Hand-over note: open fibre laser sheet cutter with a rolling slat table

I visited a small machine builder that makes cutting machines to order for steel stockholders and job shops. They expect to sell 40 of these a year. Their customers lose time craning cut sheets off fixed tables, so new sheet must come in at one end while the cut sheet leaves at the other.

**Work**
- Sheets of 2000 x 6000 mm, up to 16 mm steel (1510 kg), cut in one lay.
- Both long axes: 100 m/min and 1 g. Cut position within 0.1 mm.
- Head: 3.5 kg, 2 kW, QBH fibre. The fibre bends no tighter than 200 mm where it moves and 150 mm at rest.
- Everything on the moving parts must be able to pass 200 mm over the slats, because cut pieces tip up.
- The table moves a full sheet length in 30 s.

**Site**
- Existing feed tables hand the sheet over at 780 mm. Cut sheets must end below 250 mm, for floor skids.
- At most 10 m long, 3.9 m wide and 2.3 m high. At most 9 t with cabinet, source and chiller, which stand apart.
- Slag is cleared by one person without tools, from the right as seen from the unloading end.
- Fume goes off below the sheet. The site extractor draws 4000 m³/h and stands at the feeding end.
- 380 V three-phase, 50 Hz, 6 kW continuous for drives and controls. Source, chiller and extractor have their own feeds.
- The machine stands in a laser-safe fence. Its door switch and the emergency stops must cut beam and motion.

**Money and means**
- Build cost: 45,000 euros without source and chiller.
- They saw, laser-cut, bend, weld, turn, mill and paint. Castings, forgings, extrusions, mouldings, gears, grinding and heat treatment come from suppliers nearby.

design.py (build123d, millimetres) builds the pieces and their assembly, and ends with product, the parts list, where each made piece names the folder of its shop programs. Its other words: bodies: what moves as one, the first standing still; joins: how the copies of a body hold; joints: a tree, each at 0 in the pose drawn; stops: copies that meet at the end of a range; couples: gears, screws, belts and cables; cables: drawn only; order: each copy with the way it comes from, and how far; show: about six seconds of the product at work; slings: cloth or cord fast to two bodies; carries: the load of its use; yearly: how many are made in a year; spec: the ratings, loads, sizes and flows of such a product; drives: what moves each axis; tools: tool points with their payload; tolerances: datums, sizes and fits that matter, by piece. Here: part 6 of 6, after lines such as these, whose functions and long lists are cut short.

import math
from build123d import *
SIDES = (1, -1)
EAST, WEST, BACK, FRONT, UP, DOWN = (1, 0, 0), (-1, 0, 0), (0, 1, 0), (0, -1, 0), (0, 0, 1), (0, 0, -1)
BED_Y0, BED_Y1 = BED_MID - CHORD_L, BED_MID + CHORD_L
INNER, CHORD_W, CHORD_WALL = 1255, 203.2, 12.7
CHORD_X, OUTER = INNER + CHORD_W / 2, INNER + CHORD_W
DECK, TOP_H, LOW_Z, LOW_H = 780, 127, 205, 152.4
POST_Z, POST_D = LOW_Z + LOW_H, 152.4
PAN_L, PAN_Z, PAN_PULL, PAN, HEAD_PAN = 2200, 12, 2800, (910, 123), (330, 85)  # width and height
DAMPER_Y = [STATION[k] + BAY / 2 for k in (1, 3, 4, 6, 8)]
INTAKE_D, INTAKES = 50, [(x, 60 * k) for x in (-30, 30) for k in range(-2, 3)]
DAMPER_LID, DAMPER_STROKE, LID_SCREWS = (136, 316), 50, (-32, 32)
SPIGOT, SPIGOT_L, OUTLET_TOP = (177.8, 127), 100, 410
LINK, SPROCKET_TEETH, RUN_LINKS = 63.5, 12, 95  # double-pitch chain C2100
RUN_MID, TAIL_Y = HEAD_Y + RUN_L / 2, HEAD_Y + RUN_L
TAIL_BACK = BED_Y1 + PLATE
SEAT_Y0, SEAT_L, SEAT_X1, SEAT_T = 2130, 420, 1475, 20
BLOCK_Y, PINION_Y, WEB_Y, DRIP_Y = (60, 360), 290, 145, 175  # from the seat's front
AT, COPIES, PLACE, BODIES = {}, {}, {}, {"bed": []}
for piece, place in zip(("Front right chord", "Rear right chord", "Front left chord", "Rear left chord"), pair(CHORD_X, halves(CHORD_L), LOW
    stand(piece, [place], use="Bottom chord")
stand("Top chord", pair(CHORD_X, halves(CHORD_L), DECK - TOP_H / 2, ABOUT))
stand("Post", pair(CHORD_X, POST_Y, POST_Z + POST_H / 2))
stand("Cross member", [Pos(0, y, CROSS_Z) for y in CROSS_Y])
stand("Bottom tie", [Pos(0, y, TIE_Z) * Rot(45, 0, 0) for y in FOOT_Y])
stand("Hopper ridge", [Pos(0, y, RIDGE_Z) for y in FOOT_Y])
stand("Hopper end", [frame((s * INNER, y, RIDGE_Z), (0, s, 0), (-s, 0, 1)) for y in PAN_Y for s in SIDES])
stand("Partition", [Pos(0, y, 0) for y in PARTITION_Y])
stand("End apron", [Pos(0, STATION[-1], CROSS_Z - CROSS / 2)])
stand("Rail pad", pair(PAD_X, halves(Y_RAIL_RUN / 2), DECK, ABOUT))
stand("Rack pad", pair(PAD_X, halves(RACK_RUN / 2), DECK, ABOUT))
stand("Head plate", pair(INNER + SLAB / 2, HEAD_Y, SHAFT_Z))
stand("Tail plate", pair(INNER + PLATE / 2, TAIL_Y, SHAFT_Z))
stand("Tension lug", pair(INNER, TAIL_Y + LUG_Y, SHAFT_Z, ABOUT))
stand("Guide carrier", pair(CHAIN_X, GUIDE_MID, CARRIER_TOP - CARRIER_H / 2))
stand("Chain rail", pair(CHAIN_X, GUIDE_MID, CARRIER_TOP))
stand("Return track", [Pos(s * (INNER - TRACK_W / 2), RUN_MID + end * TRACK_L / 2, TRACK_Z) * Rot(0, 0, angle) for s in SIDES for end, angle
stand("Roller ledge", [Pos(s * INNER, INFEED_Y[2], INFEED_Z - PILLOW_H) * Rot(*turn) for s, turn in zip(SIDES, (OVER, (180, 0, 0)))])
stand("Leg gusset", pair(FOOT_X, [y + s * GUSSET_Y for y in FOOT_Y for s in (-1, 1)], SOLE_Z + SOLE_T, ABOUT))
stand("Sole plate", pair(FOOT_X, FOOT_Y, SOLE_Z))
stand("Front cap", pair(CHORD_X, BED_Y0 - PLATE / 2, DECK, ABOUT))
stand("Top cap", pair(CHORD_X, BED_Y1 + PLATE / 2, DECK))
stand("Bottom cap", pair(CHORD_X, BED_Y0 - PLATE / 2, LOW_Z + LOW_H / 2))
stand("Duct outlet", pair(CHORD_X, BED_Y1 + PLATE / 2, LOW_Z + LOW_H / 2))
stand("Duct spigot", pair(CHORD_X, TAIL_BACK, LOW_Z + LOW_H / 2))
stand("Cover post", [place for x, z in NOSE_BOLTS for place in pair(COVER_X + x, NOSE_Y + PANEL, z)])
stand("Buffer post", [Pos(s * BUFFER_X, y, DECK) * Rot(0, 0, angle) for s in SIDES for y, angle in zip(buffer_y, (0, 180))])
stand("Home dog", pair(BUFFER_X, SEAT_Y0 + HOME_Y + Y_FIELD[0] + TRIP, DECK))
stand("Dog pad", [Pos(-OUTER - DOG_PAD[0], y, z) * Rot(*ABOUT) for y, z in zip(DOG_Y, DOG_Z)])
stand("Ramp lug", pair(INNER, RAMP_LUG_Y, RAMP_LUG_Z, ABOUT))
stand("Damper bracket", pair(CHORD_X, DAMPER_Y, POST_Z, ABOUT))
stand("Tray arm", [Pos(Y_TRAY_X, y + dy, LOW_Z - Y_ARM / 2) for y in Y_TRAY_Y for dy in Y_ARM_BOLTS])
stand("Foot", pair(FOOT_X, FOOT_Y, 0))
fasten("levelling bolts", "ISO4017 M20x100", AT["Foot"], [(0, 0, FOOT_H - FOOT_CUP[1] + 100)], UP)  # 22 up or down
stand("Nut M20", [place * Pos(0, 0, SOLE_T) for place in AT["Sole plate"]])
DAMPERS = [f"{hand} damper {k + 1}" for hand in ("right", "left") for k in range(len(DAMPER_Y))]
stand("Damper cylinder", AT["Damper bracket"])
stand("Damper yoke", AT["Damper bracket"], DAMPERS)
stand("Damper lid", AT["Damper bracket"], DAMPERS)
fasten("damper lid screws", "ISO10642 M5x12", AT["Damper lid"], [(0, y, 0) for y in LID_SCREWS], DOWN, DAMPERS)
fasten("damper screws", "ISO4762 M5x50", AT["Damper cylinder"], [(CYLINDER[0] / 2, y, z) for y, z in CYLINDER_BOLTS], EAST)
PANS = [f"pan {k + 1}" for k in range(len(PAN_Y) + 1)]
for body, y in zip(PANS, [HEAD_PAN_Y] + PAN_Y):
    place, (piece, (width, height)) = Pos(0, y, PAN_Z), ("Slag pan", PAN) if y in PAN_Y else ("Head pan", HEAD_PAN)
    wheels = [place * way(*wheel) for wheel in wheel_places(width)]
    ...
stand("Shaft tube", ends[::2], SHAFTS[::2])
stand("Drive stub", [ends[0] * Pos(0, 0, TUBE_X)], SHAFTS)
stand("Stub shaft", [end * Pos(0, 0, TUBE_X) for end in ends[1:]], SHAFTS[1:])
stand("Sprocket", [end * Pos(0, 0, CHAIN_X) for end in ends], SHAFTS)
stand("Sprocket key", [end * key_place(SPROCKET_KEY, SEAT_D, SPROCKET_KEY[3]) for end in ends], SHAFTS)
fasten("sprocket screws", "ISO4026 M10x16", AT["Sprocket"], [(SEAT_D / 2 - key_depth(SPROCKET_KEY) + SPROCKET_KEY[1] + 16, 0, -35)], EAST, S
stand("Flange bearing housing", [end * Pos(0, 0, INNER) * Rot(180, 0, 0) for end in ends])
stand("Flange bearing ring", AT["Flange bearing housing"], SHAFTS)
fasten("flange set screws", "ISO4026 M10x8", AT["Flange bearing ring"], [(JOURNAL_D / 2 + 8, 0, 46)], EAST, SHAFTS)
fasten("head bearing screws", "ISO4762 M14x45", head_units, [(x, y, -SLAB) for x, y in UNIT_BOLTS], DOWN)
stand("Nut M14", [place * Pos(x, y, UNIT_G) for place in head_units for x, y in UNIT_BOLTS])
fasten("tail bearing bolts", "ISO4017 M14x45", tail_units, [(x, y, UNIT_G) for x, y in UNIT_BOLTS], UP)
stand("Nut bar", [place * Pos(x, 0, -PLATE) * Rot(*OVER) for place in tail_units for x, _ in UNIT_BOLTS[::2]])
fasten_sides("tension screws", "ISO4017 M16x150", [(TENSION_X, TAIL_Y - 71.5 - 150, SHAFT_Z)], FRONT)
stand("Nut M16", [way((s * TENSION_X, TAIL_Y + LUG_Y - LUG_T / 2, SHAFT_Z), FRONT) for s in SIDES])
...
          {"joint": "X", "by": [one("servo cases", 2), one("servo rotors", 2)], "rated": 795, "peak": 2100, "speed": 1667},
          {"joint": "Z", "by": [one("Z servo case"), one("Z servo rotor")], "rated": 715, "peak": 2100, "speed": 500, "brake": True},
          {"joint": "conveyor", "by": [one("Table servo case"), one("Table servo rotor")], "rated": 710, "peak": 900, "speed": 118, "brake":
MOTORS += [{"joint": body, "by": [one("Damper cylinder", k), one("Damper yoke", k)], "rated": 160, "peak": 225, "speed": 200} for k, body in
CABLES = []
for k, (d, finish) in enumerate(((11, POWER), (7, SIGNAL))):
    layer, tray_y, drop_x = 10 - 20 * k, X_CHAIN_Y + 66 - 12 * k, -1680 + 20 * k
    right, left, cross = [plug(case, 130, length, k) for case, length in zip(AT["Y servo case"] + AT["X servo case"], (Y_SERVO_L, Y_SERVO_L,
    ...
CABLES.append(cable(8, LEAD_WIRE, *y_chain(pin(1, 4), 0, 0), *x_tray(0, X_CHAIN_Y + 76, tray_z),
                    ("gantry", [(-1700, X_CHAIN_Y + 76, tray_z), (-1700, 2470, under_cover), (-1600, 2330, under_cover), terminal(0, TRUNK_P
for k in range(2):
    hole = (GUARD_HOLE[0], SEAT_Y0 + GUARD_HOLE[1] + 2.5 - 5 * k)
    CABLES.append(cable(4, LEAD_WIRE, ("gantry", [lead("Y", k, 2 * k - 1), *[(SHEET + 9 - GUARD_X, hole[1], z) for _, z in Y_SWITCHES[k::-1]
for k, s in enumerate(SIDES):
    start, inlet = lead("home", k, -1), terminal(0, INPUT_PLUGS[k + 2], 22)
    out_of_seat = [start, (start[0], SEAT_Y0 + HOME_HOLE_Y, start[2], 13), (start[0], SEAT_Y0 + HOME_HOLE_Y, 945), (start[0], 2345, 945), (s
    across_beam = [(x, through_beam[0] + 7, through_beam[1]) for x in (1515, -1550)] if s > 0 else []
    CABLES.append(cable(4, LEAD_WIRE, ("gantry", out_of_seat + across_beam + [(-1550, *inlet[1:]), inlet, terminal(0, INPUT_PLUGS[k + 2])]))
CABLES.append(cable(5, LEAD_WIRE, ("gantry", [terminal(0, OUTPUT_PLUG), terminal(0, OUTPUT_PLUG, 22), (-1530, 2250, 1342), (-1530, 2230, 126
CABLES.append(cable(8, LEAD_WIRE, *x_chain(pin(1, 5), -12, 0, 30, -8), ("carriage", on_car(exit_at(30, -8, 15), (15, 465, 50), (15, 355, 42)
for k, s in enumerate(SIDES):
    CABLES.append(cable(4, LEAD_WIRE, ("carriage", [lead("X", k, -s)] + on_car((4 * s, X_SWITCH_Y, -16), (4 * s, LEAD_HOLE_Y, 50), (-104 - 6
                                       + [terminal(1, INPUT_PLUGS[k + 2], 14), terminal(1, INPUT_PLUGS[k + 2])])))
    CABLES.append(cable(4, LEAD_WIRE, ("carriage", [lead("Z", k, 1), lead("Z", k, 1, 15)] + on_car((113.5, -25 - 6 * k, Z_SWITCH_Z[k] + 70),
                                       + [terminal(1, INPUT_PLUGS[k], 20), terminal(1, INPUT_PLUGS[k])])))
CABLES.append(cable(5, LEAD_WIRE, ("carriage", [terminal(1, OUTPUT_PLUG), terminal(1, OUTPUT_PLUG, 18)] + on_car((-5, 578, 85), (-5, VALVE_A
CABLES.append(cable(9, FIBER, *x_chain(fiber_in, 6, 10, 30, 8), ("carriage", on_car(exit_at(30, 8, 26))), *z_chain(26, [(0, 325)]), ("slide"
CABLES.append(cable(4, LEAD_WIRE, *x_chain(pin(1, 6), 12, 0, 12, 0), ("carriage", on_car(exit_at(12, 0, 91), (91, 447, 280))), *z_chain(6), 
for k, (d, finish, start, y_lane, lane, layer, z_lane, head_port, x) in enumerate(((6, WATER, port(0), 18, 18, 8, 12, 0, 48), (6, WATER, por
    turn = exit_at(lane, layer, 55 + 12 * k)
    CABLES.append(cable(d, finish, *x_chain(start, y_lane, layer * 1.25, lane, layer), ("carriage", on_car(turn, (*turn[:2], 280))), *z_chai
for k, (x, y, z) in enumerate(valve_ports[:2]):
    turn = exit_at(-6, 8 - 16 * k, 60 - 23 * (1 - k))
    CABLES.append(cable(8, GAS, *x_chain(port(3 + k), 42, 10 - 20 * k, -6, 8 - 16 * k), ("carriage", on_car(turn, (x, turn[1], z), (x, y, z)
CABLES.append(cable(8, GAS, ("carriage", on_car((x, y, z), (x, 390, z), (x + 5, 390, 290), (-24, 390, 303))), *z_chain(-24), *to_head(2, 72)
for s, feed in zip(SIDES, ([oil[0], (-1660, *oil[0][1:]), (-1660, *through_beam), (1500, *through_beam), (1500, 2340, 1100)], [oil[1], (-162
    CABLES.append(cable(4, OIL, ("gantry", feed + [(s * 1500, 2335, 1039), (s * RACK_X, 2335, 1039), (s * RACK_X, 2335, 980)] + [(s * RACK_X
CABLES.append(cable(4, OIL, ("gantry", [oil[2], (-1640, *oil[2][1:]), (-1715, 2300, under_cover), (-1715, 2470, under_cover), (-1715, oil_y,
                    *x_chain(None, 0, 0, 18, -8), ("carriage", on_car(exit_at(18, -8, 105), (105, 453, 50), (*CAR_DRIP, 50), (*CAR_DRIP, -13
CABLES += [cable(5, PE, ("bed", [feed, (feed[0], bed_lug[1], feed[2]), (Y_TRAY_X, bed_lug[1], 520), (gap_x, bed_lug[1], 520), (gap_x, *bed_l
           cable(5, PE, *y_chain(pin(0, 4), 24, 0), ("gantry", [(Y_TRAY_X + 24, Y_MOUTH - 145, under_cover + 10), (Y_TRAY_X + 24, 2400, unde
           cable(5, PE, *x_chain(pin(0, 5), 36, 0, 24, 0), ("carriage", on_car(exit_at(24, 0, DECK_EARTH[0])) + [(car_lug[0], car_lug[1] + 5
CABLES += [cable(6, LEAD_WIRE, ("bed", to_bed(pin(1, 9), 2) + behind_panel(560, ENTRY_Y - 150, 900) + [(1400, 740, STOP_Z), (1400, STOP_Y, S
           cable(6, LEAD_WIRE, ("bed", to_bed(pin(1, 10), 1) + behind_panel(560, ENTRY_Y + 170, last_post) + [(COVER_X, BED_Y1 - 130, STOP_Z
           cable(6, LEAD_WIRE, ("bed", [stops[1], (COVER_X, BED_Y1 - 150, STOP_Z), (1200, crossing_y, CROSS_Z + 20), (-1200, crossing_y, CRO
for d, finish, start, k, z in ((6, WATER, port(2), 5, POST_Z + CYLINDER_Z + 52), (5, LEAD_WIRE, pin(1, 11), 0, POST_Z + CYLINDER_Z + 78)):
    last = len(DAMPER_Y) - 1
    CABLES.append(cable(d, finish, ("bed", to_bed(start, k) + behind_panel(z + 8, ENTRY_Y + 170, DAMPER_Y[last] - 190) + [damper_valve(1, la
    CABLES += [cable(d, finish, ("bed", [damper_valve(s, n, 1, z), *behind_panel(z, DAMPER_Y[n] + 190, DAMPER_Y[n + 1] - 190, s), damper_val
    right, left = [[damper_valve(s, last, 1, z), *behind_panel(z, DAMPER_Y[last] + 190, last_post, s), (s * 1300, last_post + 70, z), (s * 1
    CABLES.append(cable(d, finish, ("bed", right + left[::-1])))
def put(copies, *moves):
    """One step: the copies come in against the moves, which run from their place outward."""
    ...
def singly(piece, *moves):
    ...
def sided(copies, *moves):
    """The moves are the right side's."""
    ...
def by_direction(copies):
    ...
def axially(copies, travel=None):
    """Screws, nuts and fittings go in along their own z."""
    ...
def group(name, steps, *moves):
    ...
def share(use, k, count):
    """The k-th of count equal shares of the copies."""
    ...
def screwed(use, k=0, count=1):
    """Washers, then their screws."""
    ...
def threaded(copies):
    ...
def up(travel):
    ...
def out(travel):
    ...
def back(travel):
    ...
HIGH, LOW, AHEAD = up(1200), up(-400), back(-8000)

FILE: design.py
def bed_order():
    steps = put([one("Bottom chord")], HIGH) + put([one("Bottom chord", 1)], HIGH) + put("Bottom tie", out(-400)) + put([one("Bottom chord", 2)], out(-400)) + put([one("Bottom chord", 3)], out(-400))
    steps += put("Leg gusset", LOW) + put("Tray arm", LOW) + put("Sole plate", LOW)
    for piece in ("Hopper ridge", "Hopper end", "Ramp lug", "Post", "Head plate", "Tail plate"):
        steps += put(piece, HIGH)
    steps += singly("Return track", HIGH) + put("Cross member", HIGH) + put("Tension lug", HIGH)
    steps += put("Partition", HIGH) + put("Guide carrier", HIGH) + put("Chain rail", HIGH)
    steps += put("End apron", back(400)) + singly("Top chord", HIGH) + sided("Damper bracket", out(400)) + put("Dog pad", out(-400)) + singly("Rack pad", HIGH) + singly("Rail pad", HIGH)
    steps += put("Roller ledge", HIGH) + put("Buffer post", HIGH) + put("Home dog", HIGH) + put("Front cap", back(-300)) + put("Bottom cap", back(-300)) + put("Cover post", back(-300))
    steps += put("Top cap", back(300)) + put("Duct outlet", back(300)) + put("Duct spigot", back(300))
    for k, bolt in enumerate(COPIES["levelling bolts"]):
        steps += group(f"leveller {k + 1}", put([bolt], up(100)) + put([one("Nut M20", k)], up(-100)), up(72), out(math.copysign(400, PLACE[bolt].position.X)))
    steps += put("Foot", up(-60))
    for k, damper in enumerate(DAMPERS):
        parts = put([one("Damper cylinder", k), one("Damper yoke", k)], HIGH) + put([one("Damper lid", k)], up(-100)) + axially(share("damper lid screws", k, len(DAMPERS)))
        steps += group(damper, parts, out(math.copysign(400, AT["Damper lid"][k].position.X)))
    return steps + axially("damper screws")


def shaft_order(k):
    """Head shaft 0, tail shaft 1."""
    stubs = [COPIES["Drive stub"] + COPIES["Stub shaft"][:1], COPIES["Stub shaft"][1:]][k]
    steps = put([one("Shaft tube", k)], HIGH) + sided(stubs, out(100)) + put(share("Sprocket key", k, 2), up(50)) + sided(share("Sprocket", k, 2), out(500)) + axially(share("sprocket screws", k, 2), 25)
    for n, s in enumerate(SIDES, 2 * k):
        steps += put([one("Flange bearing housing", n), one("Flange bearing ring", n)], out(s * 400))
    return steps + axially(share("flange set screws", k, 2))


def conveyor_order():
    steps = group("head shaft", shaft_order(0) + put("Drive key", up(50)), back(-800)) + group("tail shaft", shaft_order(1), HIGH)
    steps += axially("head bearing screws") + axially("Nut M14", 30) + axially("Nut bar", 300)
    for s in SIDES:
        steps += sided([bolt for bolt in COPIES["tail bearing bolts"] if (PLACE[bolt].position.Y - TAIL_Y) * s > 0], out(-47), back(s * 45), HIGH)
    for k, screw in enumerate(COPIES["tension screws"]):
        steps += group(f"tensioner {k + 1}", put([screw], back(-100)) + put([one("Nut M16", k)], back(100)), back(-76), HIGH)
    steps += group("table drive", put([one("Gearbox case"), one("Gearbox output"), one("Gearbox input")], HIGH) + put([one("Table servo case"), one("Table servo rotor")], back(100)) + axially("table servo screws")
                   + axially([one("hub screws", 3)], 90), out(500))
    steps += axially("torque arm screw")
    steps += sided("Edge strip", out(-5), HIGH) + sided("strip screws", out(-100), HIGH) + threaded(COPIES["Conveyor chain"])
    slats, bolts = [[[copy for copy in COPIES[use] if (PLACE[copy].z_axis.direction.Z < -0.5) == below] for below in (False, True)] for use in ("Slat", "slat screws")]
    for toward, names in sorted(by_direction(slats[1]).items(), reverse=True):
        steps += put(names, tuple(Vector(toward) * 4), *([back(200), HIGH] if toward[1] > 0.1 else [AHEAD]))
    for toward, names in by_direction(bolts[1]).items():
        steps += sided(names, tuple(Vector(toward) * 64), out(65), AHEAD)
    for toward, names in by_direction(slats[0]).items():  # the slat behind the tail shaft comes down ahead of the last cross member
        steps += put(names, tuple(Vector(toward) * 100), HIGH) if toward[1] > 0.9 else axially(names, 150)
    steps += axially(bolts[0], 100)
    for k, roller in enumerate(ROLLERS):
        parts = put([one("rollers", k)], HIGH) + sided(share("journals", k, len(ROLLERS)), out(60))
        for n, s in enumerate(SIDES, 2 * k):
            parts += put([one("Pillow block housing", n), one("Pillow block ring", n)], out(s * 80))
        steps += group(roller, parts + axially(share("pillow set screws", k, len(ROLLERS))), back(-400) if roller == ROLLERS[-1] else HIGH)
    return steps + screwed("pillow screws")

def drive_order(k, away):
    """A rack drive is lowered beside the rack and pushed into mesh."""
    steps = put([one("Reducer case", k), one("Reducer output", k), one("Reducer sun", k)], up(300)) + put([one("Drive plate", k)], up(-100)) + axially(share("reducer screws", k, 3))
    steps += axially([one("Pinion key", k)], 30) + put([one("Pinion", k)], up(-60)) + axially([one("pinion screws", k)])
    steps += put([one("servo cases", k), one("servo rotors", k)], up(80)) + axially(share("servo screws", k, 3)) + axially([one("hub screws", k)], 90)
    return group(f"{DRIVES[k]} drive", steps, away, HIGH) + screwed("drive plate screws", k, 3)


def gantry_order():
    steps = singly("Y rail", HIGH) + axially("Y rail screws") + put("Y rack", HIGH) + axially("Y rack screws") + axially("Y buffers", 25)
    for k in (1, 0):
        steps += put(COPIES["Y block"][k::2], back(BED_Y0 + 90 - SEAT_Y0 - BLOCK_Y[k]), HIGH)
    for k, s in enumerate(SIDES):
        seat = [step for piece in ["Seat base", *SEAT_WALLS, "Seat top"] for step in put([one(piece, k)], up(300))] + axially([one("home switches", k)], 30) + axially(share("home switch screws", k, 2))
        steps += group(f"{DRIVES[k]} seat", seat, HIGH) + screwed("seat screws", k, 2) + drive_order(k, out(5 * s))
    steps += sided("Seat cover", out(-100)) + axially("seat cover screws")
    steps += put("Beam", HIGH) + axially("beam screws") + put("Dowel", up(40)) + axially("X rail", 100) + axially("X rail screws") + put("X rack", HIGH) + axially("X rack screws")
    for k, s in enumerate((-1, 1)):
        steps += put(COPIES["X block"][k::2], out(s * 1700))
    return steps + put("X stop", HIGH) + axially("X stop screws") + axially("X buffers", 25)


def carriage_order():
    steps = group("carriage top", put("Carriage top", HIGH) + axially("X switches", 30) + axially("X switch screws"), HIGH) + axially("top block screws")
    steps += put("Z base", back(-300)) + axially("Z base screws") + drive_order(2, back(5)) + put("Chain mast", back(20), HIGH) + axially("mast screws")
    steps += axially("Z rail", 100) + axially("Z rail screws") + put(COPIES["Z block"][:2], up(500)) + put(COPIES["Z block"][2:], up(500)) + axially("Z switches", 100) + axially("Z switch screws")
    screw = put([one("Ball screw"), one("Ball nut")], HIGH) + put("Nut block", up(-400)) + axially("nut screws") + put([one("Stop ring")], up(100)) + put([one("Stop ring", 1)], up(-100))
    screw += put([one("Fixed support housing"), one("Fixed support rings")], up(100)) + put("Lock nut", up(60)) + put([one("Floating support housing"), one("Floating support rings")], up(-60)) + put("Coupling", up(60))
    steps += group("Z screw", screw, back(-300)) + axially("support screws") + put("Z motor plate", HIGH) + axially("motor plate screws")
    steps += put([one("Z servo case"), one("Z servo rotor")], HIGH) + axially("Z servo screws") + axially("coupling screws", 20)
    steps += group("Z slide", put("Z slide", HIGH) + put("Z flag", out(50)) + axially("flag screws"), back(-300)) + axially("slide screws") + put("head", back(-300)) + axially("head screws")
    steps += put("Chain riser", HIGH) + axially("riser screws") + [{**put("Fiber plug", up(70), back(-300))[0], "turn": {"at": list(head.position), "axis": list(UP), "angle": 90}}]
    steps += put("Right cheek", out(20), HIGH) + put("Left cheek", out(-20), HIGH) + axially("cheek screws")
    return steps + put("Carriage deck", back(400)) + axially("deck screws") + put("Chain shelf", HIGH) + axially("shelf screws") + put("Valve block", HIGH) + axially("valve screws")


def stop_button(k):
    toward = AT["Stop button body"][k].z_axis.direction
    return put([one("Stop button body", k), one("Stop button head", k)], tuple(toward * 100)) + put([one("Stop button nut", k)], tuple(toward * -100)) + put([one("Stop button contacts", k)], tuple(toward * -100))


def panel_order():
    steps = group("front right panel", put([one("panels")], HIGH) + stop_button(0), out(400)) + put([one("panels", 3)], out(-400)) + sided(COPIES["panels"][1::3], out(400)) + sided(COPIES["panels"][2::3], out(400))
    return steps + axially("panel screws") + put("Limit dog", out(-400)) + axially("dog screws") + put("Data plate", out(-400)) + axially("Entry grommet", 20)


def wiring_order():
    steps = sided("Beam end plate", out(400)) + axially("end plate screws") + axially("Oiler", 300) + axially("oiler screws") + axially("Standoff", 20) + axially("Sensor board", 200) + axially("board screws")
    steps += put("Tray bracket", back(400)) + axially("bracket screws") + put("Right X tray", back(400)) + put("Left X tray", back(400)) + axially("X tray screws")
    steps += group("switch guard", put("Switch guard", HIGH) + axially("Cable gland", 20) + put("gland nut", up(-150)) + axially("Y switches", 100) + axially("Y switch screws"), out(-400)) + axially("guard screws")
    panel = put("Socket panel", HIGH) + put("Socket box", back(200)) + axially("sockets", 200) + axially("socket screws") + put("Gland plate", back(200)) + axially("gland plate screws")
    panel += axially("Bulkhead", 200) + put("Bulkhead nut", back(30)) + axially("Fiber grommet", 20)
    steps += group("front Y tray", put("Front Y tray", HIGH) + group("socket panel", panel, HIGH) + axially("socket panel screws"), out(400)) + put("Rear Y tray", out(400)) + axially("Y tray screws")
    steps += put("Chain arm", out(400)) + axially("arm screws")
    return steps + axially("Earth lug", 60) + screwed("earth screws") + threaded(COPIES["Y cable chain"]) + axially("Y chain screws", 70) + axially("Y chain nuts", 20) + put("Riser cover", out(400)) + axially("riser cover screws")


def cover_order():
    steps = put("Near Y bellows", HIGH) + put("Far Y bellows", HIGH) + axially("Y bellows screws") + put("Right X bellows", HIGH) + put("Left X bellows", HIGH) + axially("X bellows screws")
    steps += put("Right end cover", HIGH) + put("Left end cover", HIGH) + put("End saddle", HIGH) + axially("end cover screws") + sided("End cap", out(100)) + axially("end cap screws")
    steps += threaded(COPIES["Z cable chain"]) + axially("Z chain screws") + axially("Z chain nuts", 20)
    steps += put("Right hood side", out(30), HIGH) + group("left hood side", put("Left hood side", HIGH) + put("Chain flange", out(-100)) + axially("chain flange screws"), out(-80), HIGH) + axially("hood screws")
    steps += threaded(COPIES["X cable chain"]) + axially("X chain screws", 60) + axially("X chain nuts", 20) + put("Hood lid", back(900)) + axially("lid screws")
    steps += put("Lid strip", up(5), out(400)) + axially("lid strip screws") + group("hood front", put("Hood front", HIGH) + put("Hood cap", up(100)), HIGH) + axially("hood front screws")
    for k, s in enumerate(SIDES):
        steps += group(f"{DRIVES[k]} corner", put([one("Corner shell", k)], HIGH) + put([one("Corner outer wall", k)], out(s * 100)) + put([one("Corner inner wall", k)], out(-s * 100)), back(-500))
        steps += group(f"{DRIVES[k]} tail cover", put([one("Tail shell", k)], HIGH) + put([one("Tail wall", k)], back(100)) + stop_button(k + 1), back(400))
    steps += put("Corner front door", back(-100)) + axially("front door screws") + sided("Corner side door", out(100)) + axially("side door screws") + axially("tail cover screws")
    ramp = put([one("Ramp rail")], HIGH) + put("Ramp stretcher", HIGH) + put([one("Ramp rail", 1)], HIGH) + put("Ramp side", HIGH) + put("Ramp wedge", HIGH) + put("Ramp leg", LOW) + put("Ramp post", HIGH)
    ramp += put([one("Ramp rail", 2)], HIGH) + put("Ramp slope", HIGH) + put("Ramp bar", HIGH) + put("Ramp link", back(100))
    return steps + group("ramp", ramp, back(-800)) + screwed("ramp screws")


def pan_order():
    steps = []
    for k, (body, tray) in enumerate(zip(PANS, COPIES["pans"])):
        parts = put([tray], HIGH) + [step for rib in COPIES["Pan rib"] if rib in BODIES[body] for step in put([rib], HIGH)] + put([one("Pan handle", k)], out(100))
        steps += group(body, parts + axially(share("Pan wheel", k, len(PANS)), 30) + axially(share("Nut M10", k, len(PANS)), 30), out(PAN_PULL))
    return steps


def cut(*corners):
    return [{"move": {"Y": y, "X": x}, "seconds": 0.7} for x, y in corners]


def zone(k, lift):
    return {damper: lift for damper in DAMPERS[k::len(DAMPER_Y)]}

product = {
    "name": "Open fiber laser sheet cutter with rolling slat table, 2000 x 6000",
    "yearly": 40,
    "pieces": PIECES,
    "bodies": BODIES,
    "joins": JOINS,
    "tolerances": {"together": [["Beam", "Right seat top"], ["Beam", "Left seat top"]]},
    "joints": JOINTS,
    "couples": COUPLES,
    "stops": STOPS,
    "drives": MOTORS,
    "tools": [{"on": one("head", 2), "at": list(head.position), "payload_kg": 3.5}],
    # The bellows fold and the drag chains roll between the two bodies that they are screwed to; each is long enough for the way from buffer to buffer
    "slings": [[copy, "bed", "gantry"] for piece in ("Near Y bellows", "Far Y bellows", "Y cable chain") for copy in COPIES[piece]]
    + [[one(piece), "gantry", "carriage"] for piece in ("Right X bellows", "Left X bellows", "X cable chain")] + [[one("Z cable chain"), "carriage", "slide"]],
    "cables": CABLES,
    "carries": [{"on": COPIES["Slat"][:RUN_LINKS // 2 + 1], "newtons": 14800}],  # a full 16 mm steel sheet
    "order": bed_order() + conveyor_order() + panel_order() + gantry_order() + carriage_order() + wiring_order() + cover_order() + pan_order(),
    "show": [{"move": {"conveyor": 110, **{roller: 525 for roller in ROLLERS[:-1]}}, "seconds": 1}, {"move": {"Y": -100, "X": -450, "Z": -228, **zone(1, DAMPER_STROKE)}, "seconds": 1}]
    + cut((600, -100), (600, 880), (-450, 880), (-450, -100)) + [{"move": {"Y": 0, "X": 0, "Z": 0, **zone(1, 0)}, "seconds": 1}, {"move": {"conveyor": 220, ROLLERS[-1]: 420}, "seconds": 1}],
    "spec": {"grams": 7600000, "volts": 380, "watts": 6000,
             "flows": [{"of": "air", "bar": 0.03, "in": [s * CHORD_X + INTAKES[0][0], DAMPER_Y[0] + INTAKES[0][1], POST_Z - CHORD_WALL / 2], "out": [s * CHORD_X, TAIL_BACK + SPIGOT_L - 5, LOW_Z + LOW_H / 2],
                        "bore": INTAKE_D - 5} for s in SIDES]},
}
